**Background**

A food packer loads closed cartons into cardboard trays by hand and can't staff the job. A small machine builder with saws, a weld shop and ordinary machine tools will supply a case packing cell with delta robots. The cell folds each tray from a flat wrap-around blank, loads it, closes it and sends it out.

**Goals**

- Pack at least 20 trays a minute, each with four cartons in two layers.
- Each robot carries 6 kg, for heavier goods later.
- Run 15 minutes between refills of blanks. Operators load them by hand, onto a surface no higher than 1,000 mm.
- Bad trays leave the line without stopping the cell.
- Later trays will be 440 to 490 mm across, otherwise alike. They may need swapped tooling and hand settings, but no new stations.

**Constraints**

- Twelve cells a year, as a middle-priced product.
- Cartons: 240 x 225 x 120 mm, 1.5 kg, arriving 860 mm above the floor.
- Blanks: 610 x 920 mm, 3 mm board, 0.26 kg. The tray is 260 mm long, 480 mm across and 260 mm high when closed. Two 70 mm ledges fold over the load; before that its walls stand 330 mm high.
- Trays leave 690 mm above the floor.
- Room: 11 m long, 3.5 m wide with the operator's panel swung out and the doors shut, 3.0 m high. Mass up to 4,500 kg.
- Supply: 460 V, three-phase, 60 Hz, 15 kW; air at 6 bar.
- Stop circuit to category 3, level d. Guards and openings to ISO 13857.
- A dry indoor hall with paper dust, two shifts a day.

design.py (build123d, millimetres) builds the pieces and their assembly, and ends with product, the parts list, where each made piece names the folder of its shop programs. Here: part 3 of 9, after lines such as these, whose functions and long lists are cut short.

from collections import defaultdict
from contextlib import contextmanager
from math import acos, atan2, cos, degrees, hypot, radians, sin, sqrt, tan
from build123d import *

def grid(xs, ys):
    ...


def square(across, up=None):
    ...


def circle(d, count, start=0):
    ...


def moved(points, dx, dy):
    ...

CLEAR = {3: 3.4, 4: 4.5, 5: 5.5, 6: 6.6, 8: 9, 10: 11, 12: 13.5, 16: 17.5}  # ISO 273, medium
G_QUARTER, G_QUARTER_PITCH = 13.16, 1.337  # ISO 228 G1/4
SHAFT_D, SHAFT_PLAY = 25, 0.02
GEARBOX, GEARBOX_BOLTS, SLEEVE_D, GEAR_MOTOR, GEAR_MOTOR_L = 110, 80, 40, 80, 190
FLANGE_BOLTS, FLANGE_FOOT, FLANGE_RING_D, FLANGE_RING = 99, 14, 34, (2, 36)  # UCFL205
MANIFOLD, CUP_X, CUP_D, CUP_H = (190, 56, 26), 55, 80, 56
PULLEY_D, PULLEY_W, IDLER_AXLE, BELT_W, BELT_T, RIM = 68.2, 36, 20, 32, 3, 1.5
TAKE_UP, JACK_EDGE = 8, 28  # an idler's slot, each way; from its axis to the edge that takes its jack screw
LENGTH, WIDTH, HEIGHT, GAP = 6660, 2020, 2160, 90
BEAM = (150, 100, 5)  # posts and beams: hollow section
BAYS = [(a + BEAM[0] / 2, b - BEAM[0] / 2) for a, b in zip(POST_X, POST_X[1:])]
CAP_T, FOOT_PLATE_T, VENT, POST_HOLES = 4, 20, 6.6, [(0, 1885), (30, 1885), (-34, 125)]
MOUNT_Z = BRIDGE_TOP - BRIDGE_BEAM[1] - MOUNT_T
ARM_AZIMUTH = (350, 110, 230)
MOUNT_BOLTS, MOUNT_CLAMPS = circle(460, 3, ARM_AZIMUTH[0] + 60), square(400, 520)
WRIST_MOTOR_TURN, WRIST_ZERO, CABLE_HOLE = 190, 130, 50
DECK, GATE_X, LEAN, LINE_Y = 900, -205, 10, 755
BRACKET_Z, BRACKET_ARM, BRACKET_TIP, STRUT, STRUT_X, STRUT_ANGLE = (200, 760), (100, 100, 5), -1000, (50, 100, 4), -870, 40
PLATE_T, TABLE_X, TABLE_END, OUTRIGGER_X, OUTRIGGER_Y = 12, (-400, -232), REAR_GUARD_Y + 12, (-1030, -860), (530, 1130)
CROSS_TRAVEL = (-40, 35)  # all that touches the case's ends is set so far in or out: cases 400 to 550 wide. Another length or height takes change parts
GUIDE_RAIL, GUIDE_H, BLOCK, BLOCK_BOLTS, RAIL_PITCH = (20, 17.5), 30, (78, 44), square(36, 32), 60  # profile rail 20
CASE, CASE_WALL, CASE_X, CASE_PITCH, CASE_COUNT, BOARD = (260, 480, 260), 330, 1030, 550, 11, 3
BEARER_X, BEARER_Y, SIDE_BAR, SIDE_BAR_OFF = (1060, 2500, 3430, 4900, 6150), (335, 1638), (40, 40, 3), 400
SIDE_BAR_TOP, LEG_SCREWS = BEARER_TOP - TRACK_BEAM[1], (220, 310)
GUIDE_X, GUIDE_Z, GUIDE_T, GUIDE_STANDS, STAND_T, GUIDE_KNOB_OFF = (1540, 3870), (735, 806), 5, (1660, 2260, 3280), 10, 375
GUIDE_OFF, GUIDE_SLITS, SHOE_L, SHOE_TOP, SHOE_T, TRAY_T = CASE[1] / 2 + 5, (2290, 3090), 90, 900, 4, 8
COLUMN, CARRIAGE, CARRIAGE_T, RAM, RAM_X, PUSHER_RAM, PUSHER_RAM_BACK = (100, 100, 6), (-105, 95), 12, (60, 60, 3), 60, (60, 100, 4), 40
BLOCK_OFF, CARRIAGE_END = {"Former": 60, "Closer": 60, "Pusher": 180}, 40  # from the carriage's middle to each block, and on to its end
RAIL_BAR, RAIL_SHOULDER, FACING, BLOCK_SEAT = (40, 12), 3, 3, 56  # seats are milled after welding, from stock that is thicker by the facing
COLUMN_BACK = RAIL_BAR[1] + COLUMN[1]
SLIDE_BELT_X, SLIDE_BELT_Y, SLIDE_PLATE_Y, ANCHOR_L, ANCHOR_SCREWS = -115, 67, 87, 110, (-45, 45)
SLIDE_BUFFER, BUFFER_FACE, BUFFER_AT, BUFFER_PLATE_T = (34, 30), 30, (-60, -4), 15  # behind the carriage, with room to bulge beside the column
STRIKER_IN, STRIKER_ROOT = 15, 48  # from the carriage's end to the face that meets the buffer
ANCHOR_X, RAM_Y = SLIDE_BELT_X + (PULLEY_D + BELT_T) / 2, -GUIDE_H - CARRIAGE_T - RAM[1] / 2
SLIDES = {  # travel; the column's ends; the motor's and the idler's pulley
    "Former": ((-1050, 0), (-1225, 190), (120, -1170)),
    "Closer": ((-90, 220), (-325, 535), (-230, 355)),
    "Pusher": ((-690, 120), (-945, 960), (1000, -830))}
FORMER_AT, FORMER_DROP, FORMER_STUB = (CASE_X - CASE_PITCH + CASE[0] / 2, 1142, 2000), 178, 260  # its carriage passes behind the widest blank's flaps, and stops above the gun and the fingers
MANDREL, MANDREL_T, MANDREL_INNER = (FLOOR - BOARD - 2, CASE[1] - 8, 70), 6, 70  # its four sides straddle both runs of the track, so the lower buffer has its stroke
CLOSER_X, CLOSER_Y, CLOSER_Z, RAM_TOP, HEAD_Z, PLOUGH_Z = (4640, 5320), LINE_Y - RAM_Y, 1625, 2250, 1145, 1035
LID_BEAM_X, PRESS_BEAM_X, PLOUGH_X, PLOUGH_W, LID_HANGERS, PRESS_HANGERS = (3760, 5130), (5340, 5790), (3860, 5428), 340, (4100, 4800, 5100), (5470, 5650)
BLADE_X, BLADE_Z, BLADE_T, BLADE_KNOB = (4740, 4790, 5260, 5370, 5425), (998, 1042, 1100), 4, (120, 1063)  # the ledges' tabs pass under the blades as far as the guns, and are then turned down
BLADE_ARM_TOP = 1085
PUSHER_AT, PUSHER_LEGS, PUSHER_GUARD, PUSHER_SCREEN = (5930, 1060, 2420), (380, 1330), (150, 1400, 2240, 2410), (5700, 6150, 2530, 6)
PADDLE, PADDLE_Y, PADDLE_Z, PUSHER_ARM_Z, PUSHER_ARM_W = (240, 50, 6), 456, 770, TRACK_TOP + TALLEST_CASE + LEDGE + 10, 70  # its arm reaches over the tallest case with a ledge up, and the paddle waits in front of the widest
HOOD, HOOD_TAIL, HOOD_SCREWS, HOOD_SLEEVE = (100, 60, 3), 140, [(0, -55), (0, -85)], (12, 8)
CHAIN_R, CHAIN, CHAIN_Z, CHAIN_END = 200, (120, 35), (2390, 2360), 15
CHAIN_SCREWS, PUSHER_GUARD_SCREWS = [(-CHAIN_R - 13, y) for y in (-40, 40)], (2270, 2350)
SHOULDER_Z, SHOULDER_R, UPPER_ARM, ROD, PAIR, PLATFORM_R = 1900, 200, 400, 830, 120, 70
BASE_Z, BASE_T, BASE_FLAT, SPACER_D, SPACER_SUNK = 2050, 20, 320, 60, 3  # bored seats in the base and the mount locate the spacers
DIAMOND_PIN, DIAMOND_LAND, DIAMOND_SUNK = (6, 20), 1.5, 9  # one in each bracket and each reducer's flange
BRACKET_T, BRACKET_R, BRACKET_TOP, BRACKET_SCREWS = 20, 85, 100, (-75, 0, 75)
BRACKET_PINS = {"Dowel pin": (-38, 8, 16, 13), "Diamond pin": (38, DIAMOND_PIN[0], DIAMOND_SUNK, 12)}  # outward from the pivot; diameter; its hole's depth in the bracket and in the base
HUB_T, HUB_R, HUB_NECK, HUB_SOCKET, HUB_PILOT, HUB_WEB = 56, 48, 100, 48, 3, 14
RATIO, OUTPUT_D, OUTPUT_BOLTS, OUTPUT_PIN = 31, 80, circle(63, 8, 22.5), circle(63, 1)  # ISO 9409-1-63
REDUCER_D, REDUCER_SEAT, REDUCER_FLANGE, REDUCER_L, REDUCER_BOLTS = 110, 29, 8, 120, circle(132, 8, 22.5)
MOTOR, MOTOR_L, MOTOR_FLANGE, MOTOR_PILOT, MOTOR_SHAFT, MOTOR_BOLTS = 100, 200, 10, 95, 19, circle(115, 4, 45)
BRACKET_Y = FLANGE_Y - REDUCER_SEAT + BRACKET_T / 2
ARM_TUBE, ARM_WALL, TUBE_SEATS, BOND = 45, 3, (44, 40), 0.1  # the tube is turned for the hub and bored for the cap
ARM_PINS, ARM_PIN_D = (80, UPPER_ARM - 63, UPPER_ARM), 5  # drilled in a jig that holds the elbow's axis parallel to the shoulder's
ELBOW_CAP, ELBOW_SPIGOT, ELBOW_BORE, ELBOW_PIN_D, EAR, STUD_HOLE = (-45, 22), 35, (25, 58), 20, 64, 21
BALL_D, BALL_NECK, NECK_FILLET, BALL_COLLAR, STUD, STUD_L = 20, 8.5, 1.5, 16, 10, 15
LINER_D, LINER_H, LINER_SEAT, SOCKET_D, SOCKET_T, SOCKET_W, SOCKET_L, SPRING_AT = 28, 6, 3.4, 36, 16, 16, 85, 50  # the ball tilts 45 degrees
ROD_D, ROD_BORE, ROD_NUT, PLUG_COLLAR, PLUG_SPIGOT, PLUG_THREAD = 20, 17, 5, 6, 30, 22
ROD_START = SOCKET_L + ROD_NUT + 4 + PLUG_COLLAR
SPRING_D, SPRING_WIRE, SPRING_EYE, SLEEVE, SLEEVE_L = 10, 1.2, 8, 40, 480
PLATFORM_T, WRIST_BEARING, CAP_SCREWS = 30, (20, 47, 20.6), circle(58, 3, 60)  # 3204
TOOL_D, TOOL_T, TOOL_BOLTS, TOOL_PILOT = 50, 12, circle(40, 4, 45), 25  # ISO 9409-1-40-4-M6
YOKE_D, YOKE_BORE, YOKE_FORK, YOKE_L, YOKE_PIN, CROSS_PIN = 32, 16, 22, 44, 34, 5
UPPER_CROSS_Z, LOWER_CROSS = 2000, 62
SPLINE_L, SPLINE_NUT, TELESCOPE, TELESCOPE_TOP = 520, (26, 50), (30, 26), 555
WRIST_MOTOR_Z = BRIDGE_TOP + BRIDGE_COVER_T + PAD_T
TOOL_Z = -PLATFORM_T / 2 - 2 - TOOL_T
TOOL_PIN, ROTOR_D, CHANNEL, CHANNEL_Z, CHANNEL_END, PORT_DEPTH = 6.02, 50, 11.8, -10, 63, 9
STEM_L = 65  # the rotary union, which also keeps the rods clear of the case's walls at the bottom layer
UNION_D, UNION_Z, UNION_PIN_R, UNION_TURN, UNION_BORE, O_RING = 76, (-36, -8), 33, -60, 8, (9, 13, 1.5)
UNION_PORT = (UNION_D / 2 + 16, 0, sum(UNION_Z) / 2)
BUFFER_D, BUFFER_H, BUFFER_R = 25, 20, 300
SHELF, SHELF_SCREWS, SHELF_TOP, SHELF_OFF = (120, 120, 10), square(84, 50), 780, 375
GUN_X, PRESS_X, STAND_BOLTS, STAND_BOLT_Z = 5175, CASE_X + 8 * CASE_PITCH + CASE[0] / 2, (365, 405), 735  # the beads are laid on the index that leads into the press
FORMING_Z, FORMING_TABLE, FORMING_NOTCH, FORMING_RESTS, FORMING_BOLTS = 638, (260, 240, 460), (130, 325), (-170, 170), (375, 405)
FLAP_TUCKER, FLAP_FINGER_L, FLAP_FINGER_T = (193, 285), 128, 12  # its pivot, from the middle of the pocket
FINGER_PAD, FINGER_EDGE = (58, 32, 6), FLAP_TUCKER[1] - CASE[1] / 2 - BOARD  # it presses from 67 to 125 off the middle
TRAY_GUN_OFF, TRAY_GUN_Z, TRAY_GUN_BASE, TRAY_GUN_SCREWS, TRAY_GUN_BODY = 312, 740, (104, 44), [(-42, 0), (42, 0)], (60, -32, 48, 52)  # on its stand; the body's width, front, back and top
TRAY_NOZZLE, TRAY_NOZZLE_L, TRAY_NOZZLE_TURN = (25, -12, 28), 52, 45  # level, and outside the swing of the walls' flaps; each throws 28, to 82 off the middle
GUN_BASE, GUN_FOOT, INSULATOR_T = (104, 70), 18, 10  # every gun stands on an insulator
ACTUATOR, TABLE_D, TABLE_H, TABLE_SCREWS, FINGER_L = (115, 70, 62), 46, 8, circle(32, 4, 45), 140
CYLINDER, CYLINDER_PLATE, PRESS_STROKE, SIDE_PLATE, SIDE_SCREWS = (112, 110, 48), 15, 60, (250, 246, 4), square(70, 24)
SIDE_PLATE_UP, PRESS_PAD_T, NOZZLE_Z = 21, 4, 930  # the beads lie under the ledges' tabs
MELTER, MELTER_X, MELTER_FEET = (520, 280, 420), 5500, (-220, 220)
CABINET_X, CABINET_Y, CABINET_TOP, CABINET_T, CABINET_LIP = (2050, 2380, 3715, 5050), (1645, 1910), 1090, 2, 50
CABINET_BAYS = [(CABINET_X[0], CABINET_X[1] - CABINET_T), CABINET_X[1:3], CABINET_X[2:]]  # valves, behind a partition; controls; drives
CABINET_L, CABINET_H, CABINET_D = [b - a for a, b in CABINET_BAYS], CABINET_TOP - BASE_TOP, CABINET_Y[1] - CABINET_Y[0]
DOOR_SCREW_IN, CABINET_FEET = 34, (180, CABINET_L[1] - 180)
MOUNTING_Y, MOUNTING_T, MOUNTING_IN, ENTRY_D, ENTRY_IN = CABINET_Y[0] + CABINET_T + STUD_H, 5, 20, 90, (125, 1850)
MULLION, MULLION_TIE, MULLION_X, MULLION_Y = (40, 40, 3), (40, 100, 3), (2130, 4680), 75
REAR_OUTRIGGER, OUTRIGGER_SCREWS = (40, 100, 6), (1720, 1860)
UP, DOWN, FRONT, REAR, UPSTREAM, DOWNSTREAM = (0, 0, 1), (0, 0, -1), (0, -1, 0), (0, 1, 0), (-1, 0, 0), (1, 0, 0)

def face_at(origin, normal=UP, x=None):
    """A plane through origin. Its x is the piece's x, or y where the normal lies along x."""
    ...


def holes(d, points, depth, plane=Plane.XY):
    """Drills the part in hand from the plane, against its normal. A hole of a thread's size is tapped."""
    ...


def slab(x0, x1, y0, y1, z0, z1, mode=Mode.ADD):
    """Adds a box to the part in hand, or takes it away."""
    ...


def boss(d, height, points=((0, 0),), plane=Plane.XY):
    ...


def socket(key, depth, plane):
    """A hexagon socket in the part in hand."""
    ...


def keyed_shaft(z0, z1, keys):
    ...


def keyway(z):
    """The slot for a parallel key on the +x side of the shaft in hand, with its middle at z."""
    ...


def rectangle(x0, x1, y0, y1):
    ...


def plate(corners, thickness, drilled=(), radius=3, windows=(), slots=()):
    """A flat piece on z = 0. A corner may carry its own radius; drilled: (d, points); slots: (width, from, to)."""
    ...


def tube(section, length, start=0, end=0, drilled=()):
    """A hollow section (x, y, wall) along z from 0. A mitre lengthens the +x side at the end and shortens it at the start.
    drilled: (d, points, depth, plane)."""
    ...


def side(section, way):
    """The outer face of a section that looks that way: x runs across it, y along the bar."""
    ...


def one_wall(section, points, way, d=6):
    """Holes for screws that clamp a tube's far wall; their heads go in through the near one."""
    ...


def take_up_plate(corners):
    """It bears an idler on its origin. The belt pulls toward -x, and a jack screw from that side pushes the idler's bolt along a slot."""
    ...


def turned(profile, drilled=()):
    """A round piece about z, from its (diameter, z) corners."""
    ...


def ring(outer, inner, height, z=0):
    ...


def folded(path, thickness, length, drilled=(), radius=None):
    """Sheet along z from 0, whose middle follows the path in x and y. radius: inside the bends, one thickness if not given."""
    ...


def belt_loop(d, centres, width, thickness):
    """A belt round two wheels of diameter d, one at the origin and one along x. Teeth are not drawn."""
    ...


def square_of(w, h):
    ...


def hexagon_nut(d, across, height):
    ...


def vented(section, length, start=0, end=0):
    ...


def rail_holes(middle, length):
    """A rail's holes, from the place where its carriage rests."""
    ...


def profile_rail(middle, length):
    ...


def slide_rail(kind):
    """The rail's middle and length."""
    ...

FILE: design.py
def rail_bar(kind):
    """Seat and shoulder for the rail, which runs along x on z = 0."""
    (middle, length), (width, height) = slide_rail(kind), RAIL_BAR
    with BuildPart() as bar:
        slab(middle - length / 2, middle + length / 2, -width / 2, width / 2, -height, 0)
        slab(middle - length / 2, middle + length / 2, GUIDE_RAIL[0] / 2, width / 2, 0, RAIL_SHOULDER)
        holes(5, [(x, 0) for x in rail_holes(middle, length)], height)
    return bar.part


def make_slide_rail_bar():
    return rail_bar("Former")


def make_closer_rail_bar():
    return rail_bar("Closer")


def make_slide_rail(kind):
    return profile_rail(*slide_rail(kind))


def make_slide_belt(kind):
    motor, idler = SLIDES[kind][2]
    return belt_loop(PULLEY_D, abs(motor - idler), BELT_W, BELT_T)


def make_slide_motor_plate():
    edge = -COLUMN[0] / 2 - SLIDE_BELT_X
    return plate([(-62, -62), (edge, -135, 0), (edge, 62, 0), (-62, 62)], PLATE_T, [(32, [(0, 0)]), (8, square(GEARBOX_BOLTS)), (6, HOOD_SCREWS)], 15)


def make_slide_idler_plate():
    edge = -COLUMN[0] / 2 - SLIDE_BELT_X
    return take_up_plate([(-JACK_EDGE, -25, 8), (JACK_EDGE, -25, 15), (45, edge, 0), (-45, edge, 0), (-JACK_EDGE, 20)])


def make_buffer_plate():
    (x, y), r, root = BUFFER_AT, SLIDE_BUFFER[0] / 2 + 1, RAIL_BAR[1]
    return plate([(x - r, root), (x - r, y - r), (-20, y - r), (35, 0), (35, root, 0)], BUFFER_PLATE_T, [(6, [BUFFER_AT])], 8)


def make_buffer_striker():
    """About the buffer's axis. Its root is welded all round on the carriage's back."""
    r, root = BUFFER_FACE / 2 + 1, FACING - GUIDE_H - BUFFER_AT[1]
    return plate([(-STRIKER_ROOT / 2, root, 0), (STRIKER_ROOT / 2, root, 0), (r, 0), (r, r), (-r, r), (-r, 0)], BUFFER_PLATE_T, radius=12)


def make_slide_buffer():
    d, height = SLIDE_BUFFER
    return turned([(0, -10), (6, -10), (6, 0), (BUFFER_FACE, 0), (d, 10), (d, height - 10), (BUFFER_FACE, height), (18, height), (18, 8), (0, 8)])


def make_pulley_shaft():
    pulley = SLIDE_BELT_Y - SLIDE_PLATE_Y - PLATE_T
    return keyed_shaft(pulley - PULLEY_W / 2 - 1, GEARBOX + 15, [pulley, GEARBOX / 2])


def carriage_plate(off):
    """The blocks bear on a milled seat, at z = 0."""
    bolts, end = [(y, x + hand * off) for x, y in BLOCK_BOLTS for hand in (-1, 1)], off + CARRIAGE_END
    with BuildPart() as carriage:
        add(plate(rectangle(*CARRIAGE, -end, end), CARRIAGE_T + FACING, [(CLEAR[5], bolts), (CLEAR[6], [(ANCHOR_X, z) for z in ANCHOR_SCREWS])], 12).moved(Pos(0, 0, -FACING)))
        slab(-BLOCK_SEAT / 2, BLOCK_SEAT / 2, -end, end, -FACING, 0, Mode.SUBTRACT)
    return carriage.part


def make_carriage():
    return carriage_plate(BLOCK_OFF["Closer"])


def make_pusher_carriage():
    return carriage_plate(BLOCK_OFF["Pusher"])


def make_belt_anchor():
    with BuildPart() as anchor:
        slab(ANCHOR_X - 10, ANCHOR_X + 14, FACING - GUIDE_H, SLIDE_PLATE_Y - 1, -ANCHOR_L / 2, ANCHOR_L / 2)
        slab(ANCHOR_X - BELT_T / 2, ANCHOR_X + BELT_T / 2, SLIDE_BELT_Y - BELT_W / 2 - 0.2, SLIDE_BELT_Y + BELT_W / 2 + 0.2, -ANCHOR_L / 2, ANCHOR_L / 2, Mode.SUBTRACT)
        holes(6, [(ANCHOR_X, z) for z in ANCHOR_SCREWS], 15, face_at((0, FACING - GUIDE_H, 0), FRONT))
    return anchor.part


def make_former_arm():
    return tube(RAM, FORMER_AT[1] - GUIDE_H - CARRIAGE_T - LINE_Y, 0, 45)


def make_former_stub():
    """It carries the column from the roof beam, and leaves room to draw the gearmotor off its shaft."""
    return vented(BRACKET_ARM, FORMER_STUB)


def make_former_post():
    return vented(RAM, FORMER_DROP, 0, 45)


def make_mandrel_flange():
    return plate(square_of(SHELF[0], 80), SHELF[2], [(CLEAR[6], SHELF_SCREWS)], 8)


def make_mandrel_plate():
    """A change part. The sides under it push the blank's floor down between the horns, and the outer two back the flaps while they are tucked."""
    return plate(square_of(*MANDREL[:2]), MANDREL_T, [(6, SHELF_SCREWS)], windows=[[(*p, 12) for p in moved(square_of(170, 110), 0, y)] for y in (-135, 135)])


def make_mandrel_side():
    length, _, height = MANDREL
    return plate([(-length / 2, MANDREL_T - height), (length / 2, MANDREL_T - height), (length / 2, 0, 0), (-length / 2, 0, 0)], MANDREL_T)


def make_press_plate():
    return plate(square_of(CASE[0] - 12, CASE[1] - 20), 6, radius=12, windows=[moved(square_of(170, 110), 0, y) for y in (-135, 135)])


def make_closer_beam():
    return vented(BEAM, PUSHER_AT[0] - RAIL_BAR[1] - COLUMN[1] / 2 - BEAM[0] / 2 - BAYS[2][0])


def make_closer_ram():
    length = RAM_TOP - HEAD_Z - RAM[1] / 2
    return tube(RAM, length, drilled=one_wall(RAM, [(y, length - 25) for y in (-15, 15)], DOWNSTREAM))


def make_lid_beam():
    return tube(RAM, LID_BEAM_X[1] - LID_BEAM_X[0])


def make_press_beam():
    return tube(RAM, PRESS_BEAM_X[1] - PRESS_BEAM_X[0])


def make_head_hanger():
    (off, z), foot = BLADE_KNOB, PLOUGH_Z + 6
    half = [(off + 30, 0, 0), (off + 30, BLADE_ARM_TOP - foot), (30, HEAD_Z - RAM[1] / 2 - foot, 0)]
    return plate(half + [(-y, *rest) for y, *rest in reversed(half)], STAND_T, [(8, [(-off, z - foot), (off, z - foot)])], 8)


def make_lid_plough():
    """Its nose lays the leading ledge back, and its forked tail holds both ledges down as far as the top press."""
    with BuildPart() as plough:
        add(folded([(PLOUGH_X[0], PLOUGH_Z + 45), (PLOUGH_X[0] + 170, PLOUGH_Z + 4.5), (PLOUGH_X[1], PLOUGH_Z + 4.5)], 3, PLOUGH_W, radius=6))
        slab(PRESS_BEAM_X[0] - 10, PLOUGH_X[1], PLOUGH_Z, PLOUGH_Z + 10, (PLOUGH_W - RAM[0]) / 2 - 5, (PLOUGH_W + RAM[0]) / 2 + 5, Mode.SUBTRACT)
    return plough.part


def make_tab_blade():
    (nose, level, ramp, heel, end), (low, lead, top) = BLADE_X, BLADE_Z
    return plate([(nose, lead + 25, 10), (level, lead, 40), (ramp, lead, 40), (heel, low, 100), (end, low), (end, top), (nose, top)], BLADE_T, radius=6)


def make_blade_arm():
    """It lies on the plough, so the knob need not carry the blade's weight."""
    off, z = BLADE_KNOB
    return plate([(off - 55, PLOUGH_Z + 6), (GUIDE_OFF, PLOUGH_Z + 6, 0), (GUIDE_OFF, BLADE_ARM_TOP, 0), (off - 55, BLADE_ARM_TOP)], 6, radius=6, slots=[(CLEAR[8], *[(off - shift, z) for shift in CROSS_TRAVEL])])


def make_cable_chain():
    """Closed links, drawn as one band at its longest, about the middle of the bow and the top of the roof."""
    width, depth = CHAIN
    with BuildPart() as chain:
        for wall, mode in ((0, Mode.ADD), (4, Mode.SUBTRACT)):
            outer, inner, top = CHAIN_R - wall, CHAIN_R - depth + wall, CHAIN_Z[0] - HEIGHT
            with BuildSketch(Plane.XZ) as band:
                with BuildLine():
                    Polyline((-outer, top), (-outer, 0), (-inner, 0), (-inner, top))
                    ThreePointArc((-inner, top), (0, top + inner), (inner, top))
                    Polyline((inner, top), (inner, -60), (outer, -60), (outer, top))
                    ThreePointArc((outer, top), (0, top + outer), (-outer, top))
                make_face()
            extrude(band.sketch, amount=width / 2 - wall, both=True, mode=mode)
        slab(-CHAIN_R - 25, -CHAIN_R, -width / 2, width / 2, 0, 12)
        holes(CLEAR[6], CHAIN_SCREWS, 12, Plane.XY.offset(12))
    return chain.part


def make_cable_chain_end():
    with BuildPart() as end:
        slab(-CHAIN_END, 0, -CHAIN[0] / 2, CHAIN[0] / 2, -50, 0)
        holes(6, [(y, -25) for y in (-15, 15)], CHAIN_END - 1, face_at((0, 0, 0), DOWNSTREAM))
    return end.part


def make_chain_shelf():
    left, right, back = -CHAIN_R - 28, -CHAIN_R + CHAIN[1] + 12, CLOSER_Y + COLUMN_BACK - LINE_Y
    return plate([(left, -75), (right, -75), (right, back, 0), (left, back, 0)], 10, [(6, CHAIN_SCREWS)], 5, [rectangle(2 - CHAIN_R, CHAIN[1] - CHAIN_R - 2, -55, 55)])


def make_hose_mast():
    return plate([(-35, 0, 0), (35, 0, 0), (35, 330), (190, 470), (190, 490), (-150, 490), (-150, 470), (-35, 420)], 8, radius=5, windows=[[(35, 365), (150, 468), (35, 468)]])


def make_pusher_leg():
    return plate([(-60, HEIGHT, 0), (60, HEIGHT, 0), (45, PUSHER_AT[2] + 40), (-45, PUSHER_AT[2] + 40)], PLATE_T, [(6, [(0, z) for z in PUSHER_GUARD_SCREWS])], 8)


def make_pusher_guard():
    top = PUSHER_GUARD[3] - 15
    return plate(rectangle(*PUSHER_GUARD), 2, [(CLEAR[6], grid(PUSHER_LEGS, PUSHER_GUARD_SCREWS)), (22, [(280, 2310)])], 10, slots=[(8, (y, top), (y + 90, top)) for y in range(250, 1250, 250)])


def make_pusher_ram():
    foot = PUSHER_ARM_Z
    access = (ANCHOR_SCREWS[1] - PUSHER_RAM_BACK, PUSHER_AT[2] + ANCHOR_X - foot)  # to a screw of the belt's anchor
    return tube(PUSHER_RAM, PUSHER_AT[2] + 85 - foot, drilled=[(13, [access], PUSHER_RAM[0], side(PUSHER_RAM, DOWNSTREAM))])


def make_pulley_hood():
    width, depth, wall = HOOD
    half = (width + wall) / 2
    return folded([(-half, -HOOD_TAIL), (-half, half), (half, half), (half, -HOOD_TAIL)], wall, depth, radius=width / 2 - 5)


def make_hood_side():
    width, _, wall = HOOD
    half = width / 2 + wall
    return plate([(-half, -HOOD_TAIL), (half, -HOOD_TAIL), (half, half, half - 5), (-half, half, half - 5)], wall, [(CLEAR[6], HOOD_SCREWS)])


def make_hood_sleeve():
    return ring(*HOOD_SLEEVE, HOOD[1])


PUSHER_RAM_Y = PUSHER_AT[1] + PUSHER_RAM_BACK


def make_pusher_arm():
    """In the machine's y and z: from the ram over the cases, and down to the paddle."""
    root, back, top = PUSHER_RAM_Y - PUSHER_RAM[1] / 2, PADDLE_Y - PADDLE[2], PUSHER_ARM_Z + PUSHER_ARM_W
    return plate([(root, PUSHER_ARM_Z, 0), (root, top, 0), (back - PUSHER_ARM_W, top, 40), (back - PUSHER_ARM_W / 2, PADDLE_Z, 10), (back, PADDLE_Z, 0), (back, PUSHER_ARM_Z, 15)], PLATE_T)


def make_pusher_paddle():
    return plate(rectangle(0, PADDLE[0], 0, PADDLE[1]), PADDLE[2], radius=15)


def make_pusher_screen():
    """It carries the column's rear end, and keeps a hand from the idler and the carriage."""
    start, end, top, thickness = PUSHER_SCREEN
    return plate([(start, HEIGHT, 0), (end, HEIGHT, 0), (end, top), (start, top)], thickness, radius=25)


# ---- Delta robot

def turn_points(points, angle):
    return [(x * cos(radians(angle)) - y * sin(radians(angle)), x * sin(radians(angle)) + y * cos(radians(angle))) for x, y in points]


def under_arms(points):
    return [p for a in ARM_AZIMUTH for p in turn_points(points, a)]


def make_delta_base():
    with BuildPart() as base:
        add(plate(circle(2 * BASE_FLAT / cos(radians(30)), 6, ARM_AZIMUTH[0] + 30), BASE_T, [
            (CLEAR[16], MOUNT_BOLTS), (CLEAR[10], under_arms([(SHOULDER_R + x, BRACKET_Y) for x in BRACKET_SCREWS])), (6, under_arms([(BUFFER_R, 0)])),
            (12, [(-FLANGE_BOLTS / 2, 0), (FLANGE_BOLTS / 2, 0)]), (40, [(0, 0)]), (CABLE_HOLE, under_arms([(70, 95)]))], 60))
        for x, d, _, depth in BRACKET_PINS.values():
            holes(d, under_arms([(SHOULDER_R + x, BRACKET_Y)]), depth, Plane.XY.offset(depth))  # blind: they shut the pins in
        holes(SPACER_D + 0.04, MOUNT_BOLTS, SPACER_SUNK, Plane.XY.offset(BASE_T))
    return base.part


def make_base_spacer():
    h = MOUNT_Z - BASE_Z - BASE_T + 2 * SPACER_SUNK
    return turned([(CLEAR[16], 0), (SPACER_D - 2, 0), (SPACER_D, 1), (SPACER_D, h - 1), (SPACER_D - 2, h), (CLEAR[16], h)])

def make_shoulder_bracket():
    top = face_at((0, BASE_Z - SHOULDER_Z, BRACKET_T / 2), REAR)
    with BuildPart() as bracket:
        with BuildSketch():
            with BuildLine():
                Polyline((BRACKET_R, 0), (BRACKET_TOP, top.origin.Y), (-BRACKET_TOP, top.origin.Y), (-BRACKET_R, 0))
                ThreePointArc((-BRACKET_R, 0), (0, -BRACKET_R), (BRACKET_R, 0))
            make_face()
            Circle(REDUCER_D / 2 + 0.01, mode=Mode.SUBTRACT)
        extrude(amount=BRACKET_T, dir=UP)
        chamfer(bracket.faces().sort_by(Axis.Z)[0].inner_wires().edges(), 0.4)
        holes(6, REDUCER_BOLTS, BRACKET_T, Plane.XY.offset(BRACKET_T))
        holes(10, [(x, 0) for x in BRACKET_SCREWS], 28, top)
        for x, d, sunk, _ in BRACKET_PINS.values():
            holes(d, [(-x, 0)], sunk, top)
    return bracket.part


def make_dowel_pin():
    return turned([(0, 0), (7, 0), (8, 1), (8, 27), (7, 28), (0, 28)])


def make_diamond_pin():
    """Its upper part bears only across the line to the bracket's dowel, or to the hub's pilot."""
    d, length = DIAMOND_PIN
    with BuildPart() as pin:
        add(turned([(0, 0), (d - 1, 0), (d + 0.02, 1), (d + 0.02, DIAMOND_SUNK), (d - 0.02, DIAMOND_SUNK), (d - 0.02, length - 1), (d - 1, length), (0, length)]))
        for x in (-d - DIAMOND_LAND / 2, DIAMOND_LAND / 2):
            slab(x, x + d, -d / 2, d / 2, DIAMOND_SUNK, length, Mode.SUBTRACT)
    return pin.part


def make_shoulder_reducer_housing():
    back = face_at((0, 0, -REDUCER_L), DOWN)
    with BuildPart() as housing:
        add(turned([(OUTPUT_D + 0.1, -6), (REDUCER_D, -6), (REDUCER_D, -REDUCER_SEAT), (145, -REDUCER_SEAT), (145, -REDUCER_SEAT - REDUCER_FLANGE),
                    (REDUCER_D, -REDUCER_SEAT - REDUCER_FLANGE), (REDUCER_D, -REDUCER_L), (36.1, -REDUCER_L), (36.1, -40.1), (OUTPUT_D + 0.1, -40.1)]))
        with BuildSketch(back):  # motor adapter
            RectangleRounded(MOTOR + 2, MOTOR + 2, 16)
            Circle(MOTOR / 4, mode=Mode.SUBTRACT)
        extrude(amount=-22)
        holes(MOTOR_PILOT + 0.04, [(0, 0)], 4, back)
        holes(8, MOTOR_BOLTS, 18, back)
        holes(CLEAR[6], REDUCER_BOLTS, REDUCER_FLANGE, Plane.XY.offset(-REDUCER_SEAT))
    return housing.part


def make_shoulder_reducer_output():
    return turned([(0, -40), (OUTPUT_D, -40), (OUTPUT_D, -0.5), (OUTPUT_D - 1, 0), (0, 0)], [(6, OUTPUT_BOLTS, 14), (DIAMOND_PIN[0], OUTPUT_PIN, DIAMOND_SUNK)])


def make_shoulder_reducer_input():
    return turned([(MOTOR_SHAFT, 6 - REDUCER_L), (36, 6 - REDUCER_L), (36, -41), (0, -41), (0, 42 - REDUCER_L), (MOTOR_SHAFT, 42 - REDUCER_L)])


def make_shoulder_motor_case():
    with BuildPart() as case:
        with BuildSketch():
            RectangleRounded(MOTOR, MOTOR, 10)
        extrude(amount=-MOTOR_FLANGE)
        for start, length in ((MOTOR_FLANGE, 128), (MOTOR_FLANGE + 130, MOTOR_L - MOTOR_FLANGE - 130)):  # stator; brake and encoder
            with BuildSketch(Plane.XY.offset(-start)):
                RegularPolygon(MOTOR / 2, 8, major_radius=False, rotation=22.5)
            extrude(amount=-length)
        boss(MOTOR_PILOT, MOTOR_L + 3, plane=Plane.XY.offset(-MOTOR_L))
        boss(26, 22, [(0, 0)], face_at((0, MOTOR / 2, 28 - MOTOR_L), REAR))  # one-cable plug
        holes(CLEAR[8], MOTOR_BOLTS, MOTOR_FLANGE)
        holes(MOTOR_SHAFT + 0.1, [(0, 0)], 153, Plane.XY.offset(3))
        holes(ROTOR_D + 1, [(0, 0)], 102, Plane.XY.offset(-24))
    return case.part


def make_shoulder_motor_rotor():
    return turned([(0, -149), (MOTOR_SHAFT, -149), (MOTOR_SHAFT, -125), (ROTOR_D, -125), (ROTOR_D, -25), (MOTOR_SHAFT, -25), (MOTOR_SHAFT, 39), (MOTOR_SHAFT - 2, 40), (0, 40)])


def make_rubber_buffer():
    return turned([(0, -10), (6, -10), (6, 0), (BUFFER_D, 0), (BUFFER_D, BUFFER_H - 2), (BUFFER_D - 4, BUFFER_H), (0, BUFFER_H)])


def make_arm_hub():
    """The arm is zeroed with a gauge block between the neck's flat and the base."""
    with BuildPart() as hub:
        with BuildSketch() as outline:
            Circle(HUB_R)
            Rectangle(HUB_NECK, HUB_T, align=(Align.MIN, Align.CENTER))
            fillet(outline.vertices().filter_by_position(Axis.X, 10, HUB_R - 1), 30)
        extrude(amount=HUB_T / 2, both=True)
        holes(OUTPUT_D + 0.02, [(0, 0)], HUB_PILOT, face_at((0, 0, -HUB_T / 2), DOWN))
        holes(OUTPUT_D - 2, [(0, 0)], HUB_T - HUB_PILOT - HUB_WEB, Plane.XY.offset(HUB_T / 2))
        holes(CLEAR[6], OUTPUT_BOLTS, HUB_T, Plane.XY.offset(HUB_T / 2))
        holes(6.02, OUTPUT_PIN, HUB_T, Plane.XY.offset(HUB_T / 2))
        holes(TUBE_SEATS[0] + BOND, [(0, 0)], HUB_SOCKET, face_at((HUB_NECK, 0, 0), DOWNSTREAM))
        chamfer(hub.faces().sort_by(Axis.X)[-1].inner_wires().edges(), 0.5)
        holes(ARM_PIN_D, [(ARM_PINS[0], 0)], HUB_T, Plane.XY.offset(HUB_T / 2))
    return hub.part


def make_arm_tube():
    root, (seat, bore), inner = HUB_NECK - HUB_SOCKET, TUBE_SEATS, ARM_TUBE - 2 * ARM_WALL
    length, neck = UPPER_ARM + ELBOW_CAP[0] - root, HUB_SOCKET + 2
    return turned([(inner, 0), (seat - 1, 0), (seat, 0.5), (seat, neck), (ARM_TUBE, neck), (ARM_TUBE, length), (bore, length), (bore, length - ELBOW_SPIGOT - 2), (inner, length - ELBOW_SPIGOT - 2)],
                  [(ARM_PIN_D, [(0, x - root) for x in ARM_PINS[:2]], ARM_TUBE, side((ARM_TUBE, ARM_TUBE), REAR))])


def make_elbow_cap():
    (back, nose), spigot = ELBOW_CAP, TUBE_SEATS[1] - BOND
    end = back - ELBOW_SPIGOT
    return turned([(0, end + ELBOW_BORE[1]), (ELBOW_BORE[0], end + ELBOW_BORE[1]), (ELBOW_BORE[0], end), (spigot - 2, end), (spigot, end + 1), (spigot, back), (ARM_TUBE, back), (ARM_TUBE, nose - 5), (ARM_TUBE - 10, nose), (0, nose)],
                  [(d, [(0, x - UPPER_ARM)], ARM_TUBE, side((ARM_TUBE, ARM_TUBE), way)) for d, x, way in ((ELBOW_PIN_D, UPPER_ARM, REAR), (ARM_PIN_D, ARM_PINS[1], REAR), (ARM_PIN_D, ARM_PINS[2], DOWNSTREAM))])


def make_elbow_pin():
    d, half = ELBOW_PIN_D - 0.04, EAR / 2
    return turned([(0, STUD_HOLE - half), (STUD, STUD_HOLE - half), (STUD, -half), (d - 1, -half), (d, 0.5 - half), (d, half - 0.5), (d - 1, half), (STUD, half), (STUD, half - STUD_HOLE), (0, half - STUD_HOLE)],
                  [(ARM_PIN_D, [(0, 0)], ELBOW_PIN_D, side((ELBOW_PIN_D, ELBOW_PIN_D), DOWNSTREAM))])


def make_arm_pin(length):
    return ring(ARM_PIN_D + 0.06, 3.2, length, -length / 2)


def make_ball_stud():
    seat, r, top = (EAR - PAIR) / 2, BALL_D / 2, 8
    neck, flat = -sqrt(r ** 2 - (BALL_NECK / 2) ** 2), sqrt(r ** 2 - top ** 2)
    with BuildPart() as stud:
        with BuildSketch(Plane.XZ) as half:
            with BuildLine():
                Polyline((flat, top), (0, top), (0, seat - STUD_L), (STUD / 2 - 1, seat - STUD_L), (STUD / 2, seat - STUD_L + 1), (STUD / 2, seat - 3), (STUD / 2 - 1.1, seat - 3), (STUD / 2 - 1.1, seat),
                         (BALL_COLLAR / 2, seat), (BALL_COLLAR / 2, seat + 7), (BALL_NECK / 2, seat + 12), (BALL_NECK / 2, neck))
                ThreePointArc((BALL_NECK / 2, neck), (r, 0), (flat, top))
            make_face()
            fillet(half.vertices().sort_by_distance((BALL_NECK / 2, neck, 0))[0], NECK_FILLET)
        revolve(axis=Axis.Z)
        socket(5, 5, Plane.XY.offset(top))
        holes(5, [(0, 0)], 8, Plane.XY.offset(top))
    return stud.part


def make_ball_liner():
    r, outside = BALL_D / 2 + 0.05, LINER_D / 2 + 0.045
    throat = sqrt(r ** 2 - LINER_SEAT ** 2)
    with BuildPart() as liner:
        with BuildSketch(Plane.XZ):
            with BuildLine():
                Polyline((throat, LINER_SEAT), (r + 1.9, LINER_H), (outside - 0.4, LINER_H), (outside, LINER_H - 0.4), (outside, 0), (r, 0))
                CenterArc((0, 0), r, 0, degrees(atan2(LINER_SEAT, throat)))
            make_face()
        revolve(axis=Axis.Z)
    return liner.part


def make_ball_socket(staked=True):
    with BuildPart() as eye:
        with BuildSketch(Plane.XY.offset(-SOCKET_T / 2)) as outline:
            Circle(SOCKET_D / 2)
            Rectangle(SOCKET_L, SOCKET_W, align=(Align.MIN, Align.CENTER))
            fillet(outline.vertices().filter_by_position(Axis.X, 5, SOCKET_D / 2 - 0.5), 20)
        extrude(amount=SOCKET_T)
        holes(LINER_D, [(0, 0)], SOCKET_T / 2 + LINER_H, face_at((0, 0, -SOCKET_T / 2), DOWN))
        chamfer(eye.faces().sort_by(Axis.Z)[0].inner_wires().edges(), 0.4)
        holes(BALL_D - 2, [(0, 0)], SOCKET_T, Plane.XY.offset(SOCKET_T / 2))
        holes(4, [(SPRING_AT, 0)], SOCKET_T, Plane.XY.offset(SOCKET_T / 2))
        holes(STUD, [(0, 0)], 24, face_at((SOCKET_L, 0, 0), DOWNSTREAM))
        if staked:  # four lugs, driven out of the mouth onto the outer liner
            with BuildSketch(Plane.XY.offset(-LINER_H)):
                with PolarLocations(LINER_D / 2, 4, 45):
                    Rectangle(2.2, 3)
            extrude(amount=-0.8)
            with BuildSketch(Plane.XY.offset(-LINER_H - 0.8)):
                with PolarLocations(LINER_D / 2, 4, 45):
                    Rectangle(1.6, 3)
            extrude(amount=-SOCKET_T, mode=Mode.SUBTRACT)
    return eye.part


def make_rod_plug():
    spigot, root = ROD_BORE - BOND, -PLUG_COLLAR - 3
    tip = root - 1 - PLUG_THREAD
    return turned([(0, tip), (STUD - 2, tip), (STUD, tip + 1), (STUD, root), (STUD - 2.2, root), (STUD - 2.2, -PLUG_COLLAR), (ROD_D, -PLUG_COLLAR), (ROD_D, 0), (spigot, 0),
                   (spigot, PLUG_SPIGOT - 1), (spigot - 2, PLUG_SPIGOT), (0, PLUG_SPIGOT)])


def make_rod_lock_nut():
    return hexagon_nut(STUD, 16, ROD_NUT)


def make_rod_tube():
    return ring(ROD_D, ROD_BORE, ROD - 2 * ROD_START)


def make_hose_sleeve():
    return turned([(ROD_D, 0), (SLEEVE - 10, 0), (SLEEVE, 10), (SLEEVE, SLEEVE_L - 10), (SLEEVE - 10, SLEEVE_L), (ROD_D, SLEEVE_L), (ROD_D, SLEEVE_L - 12), (SLEEVE - 3, SLEEVE_L - 12), (SLEEVE - 3, 12), (ROD_D, 12)])


def make_spring_post():
    with BuildPart() as post:
        add(turned([(0, -10), (4, -10), (4, 0), (7, 0), (7, 2), (0, 2)]))
        slab(-1, 1, -3, 3, 2, SPRING_EYE + 3)
        holes(3, [(0, SPRING_EYE)], 2, side((2, 2), DOWNSTREAM))
    return post.part


def make_tie_spring():
    loop = (SPRING_D - SPRING_WIRE) / 2
    middle = PAIR / 2 - SOCKET_T / 2 - SPRING_EYE - 0.8 - loop
    with BuildPart() as spring:
        add(ring(SPRING_D, SPRING_D - 2 * SPRING_WIRE - 1, 2 * middle - 2, 1 - middle))
        with BuildSketch(Plane.XZ):
            with Locations((0, -middle), (0, middle)):
                Circle(loop + SPRING_WIRE / 2 - 0.1)
                Circle(loop - SPRING_WIRE / 2, mode=Mode.SUBTRACT)
        extrude(amount=SPRING_WIRE / 2, both=True)
    return spring.part


def ear_faces():
    return [Plane(Rot(0, 0, a) * pose((PLATFORM_R, way[1] * EAR / 2, 0), way)) for a in (0, 120, 240) for way in (FRONT, REAR)]


def make_platform():
    top = Plane.XY.offset(PLATFORM_T / 2)
    root = EAR / 2 * tan(radians(30))
    with BuildPart() as platform:
        add(plate([(*p, r) for a in (0, 120, 240) for p, r in zip(turn_points([(PLATFORM_R + 15, -EAR / 2), (PLATFORM_R + 15, EAR / 2), (root, EAR / 2)], a), (5, 5, 20))], PLATFORM_T).moved(Pos(0, 0, -PLATFORM_T / 2)))
        holes(WRIST_BEARING[1], [(0, 0)], WRIST_BEARING[2], top)
        holes(WRIST_BEARING[1] - 5, [(0, 0)], PLATFORM_T, top)
        holes(4, CAP_SCREWS, 14, top)
        holes(22, circle(96, 3), PLATFORM_T, top)
        holes(CLEAR[5], circle(2 * UNION_PIN_R, 3, UNION_TURN)[:2], 8, face_at((0, 0, -PLATFORM_T / 2), DOWN))
        for face in ear_faces():
            holes(STUD, [(0, 0)], STUD_HOLE, face)
    return platform.part


def make_wrist_bearing_outer_ring():
    return ring(WRIST_BEARING[1], 30, WRIST_BEARING[2])


def make_wrist_bearing_inner_ring():
    return ring(29.8, WRIST_BEARING[0], WRIST_BEARING[2])


def make_bearing_cap():
    return turned([(42, 0), (70, 0), (70, 2), (42, 2)], [(CLEAR[4], CAP_SCREWS, 2, Plane.XY.offset(2))])


def make_spindle_shim():
    return ring(28, WRIST_BEARING[0] + 0.1, LOWER_CROSS - YOKE_L - PLATFORM_T / 2)


def make_tool_spindle():
    seat, shoulder, top, stub = WRIST_BEARING[0] + 0.01, PLATFORM_T / 2 - WRIST_BEARING[2], LOWER_CROSS - YOKE_FORK - 1, YOKE_BORE - SHAFT_PLAY
    face = face_at((0, 0, TOOL_Z), DOWN)
    return turned([(0, TOOL_Z + 5), (TOOL_PILOT, TOOL_Z + 5), (TOOL_PILOT, TOOL_Z), (TOOL_D - 1, TOOL_Z), (TOOL_D, TOOL_Z + 0.5), (TOOL_D, TOOL_Z + TOOL_T), (26, TOOL_Z + TOOL_T), (26, shoulder), (seat, shoulder),
                   (seat, PLATFORM_T / 2 + 1.5), (stub, PLATFORM_T / 2 + 2.5), (stub, top - 0.5), (stub - 1, top), (0, top)],
                  [(6, TOOL_BOLTS, TOOL_T, face), (TOOL_PIN, [(20, 0)], TOOL_T, face), (CROSS_PIN + 0.1, [(0, LOWER_CROSS - YOKE_PIN)], YOKE_BORE, side((YOKE_BORE, YOKE_BORE), REAR))])


def make_universal_joint_yoke():
    with BuildPart() as yoke:
        with BuildSketch(Plane.YZ):
            Circle(7)
            Rectangle(14, YOKE_FORK, align=(Align.CENTER, Align.MIN))
        extrude(amount=YOKE_D / 2 - 2, both=True)
        slab(-9.5, 9.5, -8, 8, -8, YOKE_FORK, Mode.SUBTRACT)
        add(ring(YOKE_D, YOKE_BORE, YOKE_L - YOKE_FORK, YOKE_FORK))
        holes(7.05, [(0, 0)], YOKE_D, side((YOKE_D, YOKE_D), DOWNSTREAM))
        holes(CROSS_PIN + 0.1, [(0, YOKE_PIN)], YOKE_D, side((YOKE_D, YOKE_D), REAR))
    return yoke.part


def make_universal_joint_cross():
    with BuildPart() as cross:
        Box(18.8, 11, 10)
        Box(11, 18.8, 10)
        Cylinder(3.5, YOKE_D - 4, rotation=(90, 0, 0))
        Cylinder(3.5, YOKE_D - 4, rotation=(0, 90, 0))
    return cross.part


def make_spring_pin():
    return ring(CROSS_PIN + 0.1, 3.2, YOKE_D, -YOKE_D / 2)


def spline_section(play):
    with BuildSketch() as section:
        Circle(YOKE_BORE / 2 - 0.01 + play)
        with Locations((-YOKE_BORE / 2, 0), (YOKE_BORE / 2, 0)):
            Rectangle(5 - 2 * play, 4 - 2 * play, mode=Mode.SUBTRACT)
    return section.sketch


def make_spline_shaft():
    with BuildPart() as shaft:
        extrude(spline_section(0), amount=-SPLINE_L)
        boss(YOKE_BORE + 4, 2, plane=Plane.XY.offset(-SPLINE_L - 2))  # end stop
        holes(CROSS_PIN + 0.1, [(0, YOKE_FORK + 1 - YOKE_PIN)], YOKE_BORE, side((YOKE_BORE, YOKE_BORE), REAR))
    return shaft.part


def make_spline_nut():
    d, length = SPLINE_NUT
    with BuildPart() as nut:
        add(turned([(0, -length), (d - BOND, -length), (d - BOND, -14), (d + 8, -14), (d + 8, 0), (0, 0)]))
        extrude(spline_section(0.04), amount=-length, mode=Mode.SUBTRACT)
    return nut.part


def make_telescope_tube():
    return ring(*TELESCOPE, TELESCOPE_TOP - 14 - YOKE_L - 4)


def make_telescope_plug():
    stub, spigot, low = YOKE_BORE - SHAFT_PLAY, TELESCOPE[1] - BOND, YOKE_FORK + 1
    return turned([(0, low), (stub - 1, low), (stub, low + 0.5), (stub, YOKE_L), (TELESCOPE[0], YOKE_L), (TELESCOPE[0], YOKE_L + 4), (spigot, YOKE_L + 4), (spigot, YOKE_L + 27), (spigot - 2, YOKE_L + 28),
                   (22, YOKE_L + 28), (22, YOKE_L + 6), (0, YOKE_L + 6)], [(CROSS_PIN + 0.1, [(0, YOKE_PIN)], YOKE_BORE, side((YOKE_BORE, YOKE_BORE), REAR))])


def make_wrist_shaft():
    d, stub, low, top = SHAFT_D - SHAFT_PLAY, YOKE_BORE - SHAFT_PLAY, YOKE_FORK + 1, WRIST_MOTOR_Z + GEARBOX + 15 - UPPER_CROSS_Z
    with BuildPart() as shaft:
        add(turned([(0, low), (stub - 1, low), (stub, low + 0.5), (stub, YOKE_L), (d - 1, YOKE_L), (d, YOKE_L + 0.5), (d, top - 1), (d - 2, top), (0, top)]))
        keyway(WRIST_MOTOR_Z + GEARBOX / 2 - UPPER_CROSS_Z)
        holes(CROSS_PIN + 0.1, [(0, YOKE_PIN)], YOKE_BORE, side((YOKE_BORE, YOKE_BORE), REAR))
    return shaft.part


def make_rotary_union_rotor():
    pilot, port = TOOL_PILOT - SHAFT_PLAY, sum(UNION_Z) / 2  # ISO 9409-1-40-4-M6
    collar = lambda z: [(TOOL_D, z), (TOOL_D + 6, z), (TOOL_D + 6, z + 3.9), (TOOL_D, z + 3.9)]  # one on each side of the stator
    return turned([(0, port + 6), (UNION_BORE, port + 6), (UNION_BORE, -STEM_L), (TOOL_D - 1, -STEM_L), (TOOL_D, 0.5 - STEM_L),
                   *collar(UNION_Z[0] - 4), *collar(UNION_Z[1] + 0.1), (TOOL_D, 0), (pilot, 0), (pilot, 3.5), (pilot - 1, 4), (0, 4)],
                  [(CLEAR[6], TOOL_BOLTS, STEM_L), (UNION_BORE, [(0, port)], TOOL_D / 2, side((TOOL_D, TOOL_D), DOWNSTREAM))])


def make_rotary_union_stator():
    (low, high), port, bore = UNION_Z, sum(UNION_Z) / 2, TOOL_D + 0.06
    with BuildPart() as stator:
        add(turned([(bore, low), (UNION_D, low), (UNION_D, high), (bore, high), (bore, port + 5), (bore + 10, port + 5), (bore + 10, port - 5), (bore, port - 5)]))
        boss(5, -TOOL_Z - PLATFORM_T / 2 + 6 - high, circle(2 * UNION_PIN_R, 3)[:2], Plane.XY.offset(high))
        boss(14, 20, plane=face_at((UNION_D / 2 - 4, 0, port), DOWNSTREAM))
        holes(8, [(0, 0)], 28, face_at(UNION_PORT, DOWNSTREAM))
    return stator.part


def make_o_ring():
    """Drawn free: the face above its recess squeezes it by a quarter."""
    inner, outer, depth = O_RING
    with BuildPart() as o_ring:
        with Locations((0, 0, (outer - inner) / 4 - depth)):
            Torus((outer + inner) / 4, (outer - inner) / 4)
    return o_ring.part


def make_blanking_plug():
    with BuildPart() as blank:
        add(turned([(0, -7), (G_QUARTER, -7), (G_QUARTER, 0), (18, 0), (18, 3), (0, 3)]))
        socket(6, 6, Plane.XY.offset(3))
    return blank.part


def make_cup_manifold():
    length, width, height = MANIFOLD
    with BuildPart() as manifold:
        with BuildSketch():
            RectangleRounded(length, width, 8)
        extrude(amount=-height)
        holes(CLEAR[6], TOOL_BOLTS, height)
        holes(O_RING[1], [(0, 0)], O_RING[2])
        holes(UNION_BORE, [(0, 0)], -CHANNEL_Z)
        end = face_at((length / 2, 0, CHANNEL_Z), DOWNSTREAM)
        for d, up, along in ((G_QUARTER, PORT_DEPTH, PORT_DEPTH), (CHANNEL, height + CHANNEL_Z, length / 2 + CHANNEL_END)):
            holes(d, [(-CUP_X, 0), (CUP_X, 0)], up, face_at((0, 0, -height), DOWN))
            holes(d, [(0, 0)], along, end)
    return manifold.part


def make_suction_cup_fitting():
    with BuildPart() as fitting:
        add(hexagon_nut(6, 17, 6).moved(Pos(0, 0, -6)))
        add(turned([(6, -16), (12, -16), (12, 0), (G_QUARTER, 0), (G_QUARTER, 7), (6, 7)]))
    return fitting.part


def make_suction_cup_bellows():
    outside = [(20, -6), (20, -16), (CUP_D - 8, -27), (CUP_D - 8, -30), (38, -41), (CUP_D, -CUP_H)]
    return turned(outside + [(d - 8, z) for d, z in reversed(outside)])


def make_push_in_fitting():
    with BuildPart() as fitting:
        add(hexagon_nut(8, 17, 8))
        add(turned([(6, -7), (G_QUARTER, -7), (G_QUARTER, 0), (14, 0), (14, 20), (8, 20), (8, 0), (6, 0)]))
    return fitting.part


# ---- Tuckers, glue guns and side presses

def make_station_stand():
    out = SIDE_BAR_OFF + SIDE_BAR[0] / 2
    return plate([(out - 70, SIDE_BAR_TOP, 0), (out, SIDE_BAR_TOP, 0), (out, STAND_BOLT_Z + 22), (out - 70, STAND_BOLT_Z + 22)], STAND_T, [(8, [(off, STAND_BOLT_Z) for off in STAND_BOLTS])], 10)


def make_shelf_bracket():
    near, far, top = STAND_BOLTS[0] - CROSS_TRAVEL[1], STAND_BOLTS[1] - CROSS_TRAVEL[0], SHELF_TOP - SHELF[2]
    return plate([(near - 15, STAND_BOLT_Z - 22), (far + 15, STAND_BOLT_Z - 22), (far + 15, top), (near - 15, top, 0)], STAND_T, radius=10, slots=[(CLEAR[8], (near, STAND_BOLT_Z), (far, STAND_BOLT_Z))])


def make_table_rest():
    top, out = FORMING_Z - SHELF[2], SIDE_BAR_OFF + SIDE_BAR[0] / 2
    with BuildPart() as rest:
        add(plate([(out - 60, SIDE_BAR_TOP), (out, SIDE_BAR_TOP), (out, top), (out - 120, top), (out - 120, top - 20)], FOOT_PLATE_T))
        holes(8, [(off, 0) for off in FORMING_BOLTS], 20, face_at((0, top, FOOT_PLATE_T / 2), REAR))
    return rest.part


def make_forming_table():
    """About the middle of the pocket; y runs outward."""
    (end, inner, outer), (notch, waist), (x, y) = FORMING_TABLE, FORMING_NOTCH, FLAP_TUCKER
    half = [(end, inner), (end, outer), (notch, outer), (notch, waist)]
    return plate(half + [(-a, b) for a, b in reversed(half)], SHELF[2], [(6, moved(SHELF_SCREWS, -x, y) + moved(SHELF_SCREWS, x, y))], 10,
                 slots=[(CLEAR[8], (a, FORMING_BOLTS[0] - CROSS_TRAVEL[1]), (a, FORMING_BOLTS[1] - CROSS_TRAVEL[0])) for a in FORMING_RESTS])


def make_flap_finger():
    """At the end of its swing, its edge presses the wall's flap onto the floor's."""
    edge = FINGER_EDGE
    return plate([(-24, -24, 20), (24, -24, 20), (FLAP_FINGER_L, edge - 22, 8), (FLAP_FINGER_L, edge, 5), (10, edge, 10), (-24, 24, 20)], FLAP_FINGER_T, [(CLEAR[5], TABLE_SCREWS)])


def make_finger_pad():
    """It stands on the finger's edge, and covers the whole bead."""
    length, height, thickness = FINGER_PAD
    return plate([(-length / 2, 0, 0), (length / 2, 0, 0), (length / 2, height), (-length / 2, height)], thickness, radius=5)


def make_tray_gun():
    """y runs outward. Its nozzles point past the shoe's edges at the floor's flap."""
    (width, front, back, top), (x, y, z) = TRAY_GUN_BODY, TRAY_NOZZLE
    with BuildPart() as gun:
        add(plate(square_of(*TRAY_GUN_BASE), GUN_FOOT, [(CLEAR[6], TRAY_GUN_SCREWS)]))
        slab(-width / 2, width / 2, front, back, GUN_FOOT, top)
        for hand in (-1, 1):
            aim = face_at((hand * x, y, z), (hand * sin(radians(TRAY_NOZZLE_TURN)), -cos(radians(TRAY_NOZZLE_TURN)), 0), UP)
            boss(16, TRAY_NOZZLE_L - 20, plane=aim)
            boss(6, TRAY_NOZZLE_L, plane=aim)
    return gun.part


def make_gun_insulator():
    return plate(square_of(*TRAY_GUN_BASE), INSULATOR_T, [(CLEAR[6], TRAY_GUN_SCREWS)])


def make_tray_gun_stand():
    half, height = TRAY_GUN_BASE[0] / 2, TRAY_GUN_Z - FORMING_Z
    with BuildPart() as stand:
        add(plate(rectangle(-half, half, 0, height), FOOT_PLATE_T))
        holes(6, TRAY_GUN_SCREWS, 20, face_at((0, height, FOOT_PLATE_T / 2), REAR))
    return stand.part


def make_station_shelf():
    return plate(square_of(*SHELF[:2]), SHELF[2], [(6, SHELF_SCREWS)], 6)


def make_rotary_actuator_body():
    with BuildPart() as body:
        add(plate(square_of(*ACTUATOR[:2]), ACTUATOR[2], [(CLEAR[6], SHELF_SCREWS)], 6))
        holes(30.1, [(0, 0)], 45, Plane.XY.offset(ACTUATOR[2]))
    return body.part


def make_rotary_actuator_table():
    low, top = ACTUATOR[2] + 0.2, ACTUATOR[2] + TABLE_H + 0.2
    return turned([(0, low - 45), (30, low - 45), (30, low), (TABLE_D, low), (TABLE_D, top), (0, top)], [(5, TABLE_SCREWS, TABLE_H, Plane.XY.offset(top))])


def make_tucker_finger():
    return plate([(-24, -24, 20), (24, -24, 20), (FINGER_L, -10, 9), (FINGER_L, 10, 9), (24, 24, 20), (-24, 24, 20)], 5, [(CLEAR[5], TABLE_SCREWS)])


def make_guided_cylinder_body():
    width, length, height = CYLINDER
    with BuildPart() as body:
        add(plate(square_of(width, length), height, [(CLEAR[6], SHELF_SCREWS)]))
        holes(16.1, [(x, -height / 2) for x in (-26, 0, 26)], length - 4, face_at((0, length / 2, 0), REAR))
    return body.part


def make_guided_cylinder_slide():
    width, length, height = CYLINDER
    with BuildPart() as slide:
        slab(-width / 2, width / 2, length / 2, length / 2 + CYLINDER_PLATE, 2, height - 2)
        boss(16, length - 5, [(x, height / 2) for x in (-26, 0, 26)], face_at((0, length / 2, 0), FRONT))
        holes(6, moved(SIDE_SCREWS, 0, -height / 2), CYLINDER_PLATE, face_at((0, length / 2 + CYLINDER_PLATE, 0), REAR))
    return slide.part


def make_side_press_plate():
    return plate(moved(square_of(*SIDE_PLATE[:2]), 0, -SIDE_PLATE_UP), SIDE_PLATE[2], [(CLEAR[6], SIDE_SCREWS)], 15)


def make_press_pad():
    return plate(moved(square_of(*SIDE_PLATE[:2]), 0, -SIDE_PLATE_UP), PRESS_PAD_T, [(13, SIDE_SCREWS)], 15)


def make_glue_gun():
    nozzle = NOZZLE_Z - SHELF_TOP - INSULATOR_T
    with BuildPart() as gun:
        add(plate(square_of(*GUN_BASE), GUN_FOOT, [(CLEAR[6], SHELF_SCREWS)], 6))
        slab(-25, 25, -35, 45, GUN_FOOT, 120)
        boss(30, 40, [(0, -10)], Plane.XY.offset(120))  # solenoid
        slab(-25, 25, 45, 62, 20, 120)
        slab(-25, 25, 62, 84, 20, nozzle + 12)
        for d, length in ((16, 8), (8, 23)):
            boss(d, length, [(0, -nozzle)], face_at((0, 84, 0), REAR))
    return gun.part


def make_melter():
    length, depth, height = MELTER
    middle = sum(OUTRIGGER_SCREWS) / 2
    with BuildPart() as melter:
        add(plate(square_of(length, depth - 80), 5, [(CLEAR[6], grid(MELTER_FEET, [y - middle for y in OUTRIGGER_SCREWS]))], 10))
        with BuildSketch(Plane.XY.offset(5)):
            RectangleRounded(length - 130, depth - 40, 25)
        extrude(amount=height)
        fillet(melter.faces().sort_by(Axis.Z)[-1].edges(), 15)
        slab(-160, 20, -80, 80, height, height + 25)  # tank lid
    return melter.part


# ---- Cabinets, trays and boxes

def door_screws(length):
    return grid((max(110, length / 4), length - max(110, length / 4)), (DOOR_SCREW_IN, CABINET_H - DOOR_SCREW_IN))


def cabinet_shell(length, entries, feet, cover=()):
    """Along z from its downstream end; x points from the door to the back and y up."""
    t = CABINET_T / 2
    path = [(t, CABINET_LIP), (t, t), (CABINET_D - t, t), (CABINET_D - t, CABINET_H - t), (t, CABINET_H - t), (t, CABINET_H - CABINET_LIP)]
    across = lambda xs, ys: [(CABINET_Y[1] - y, -x) for x, y in grid(xs, ys)]
    return folded(path, CABINET_T, length, [
        *[(CLEAR[6], [(y, z)], CABINET_T, face_at((CABINET_T, 0, 0), DOWNSTREAM)) for z, y in cover],
        (CLEAR[6], across(feet, OUTRIGGER_SCREWS), CABINET_T, face_at((0, CABINET_T, 0), REAR)),
        (ENTRY_D, across(entries, ENTRY_IN[1:]), CABINET_T, face_at((0, CABINET_H, 0), REAR))])


def make_valve_cabinet_shell():
    return cabinet_shell(CABINET_L[0], ENTRY_IN[:1], [CABINET_BAYS[0][1] - MULLION_X[0]], door_screws(CABINET_L[0]))
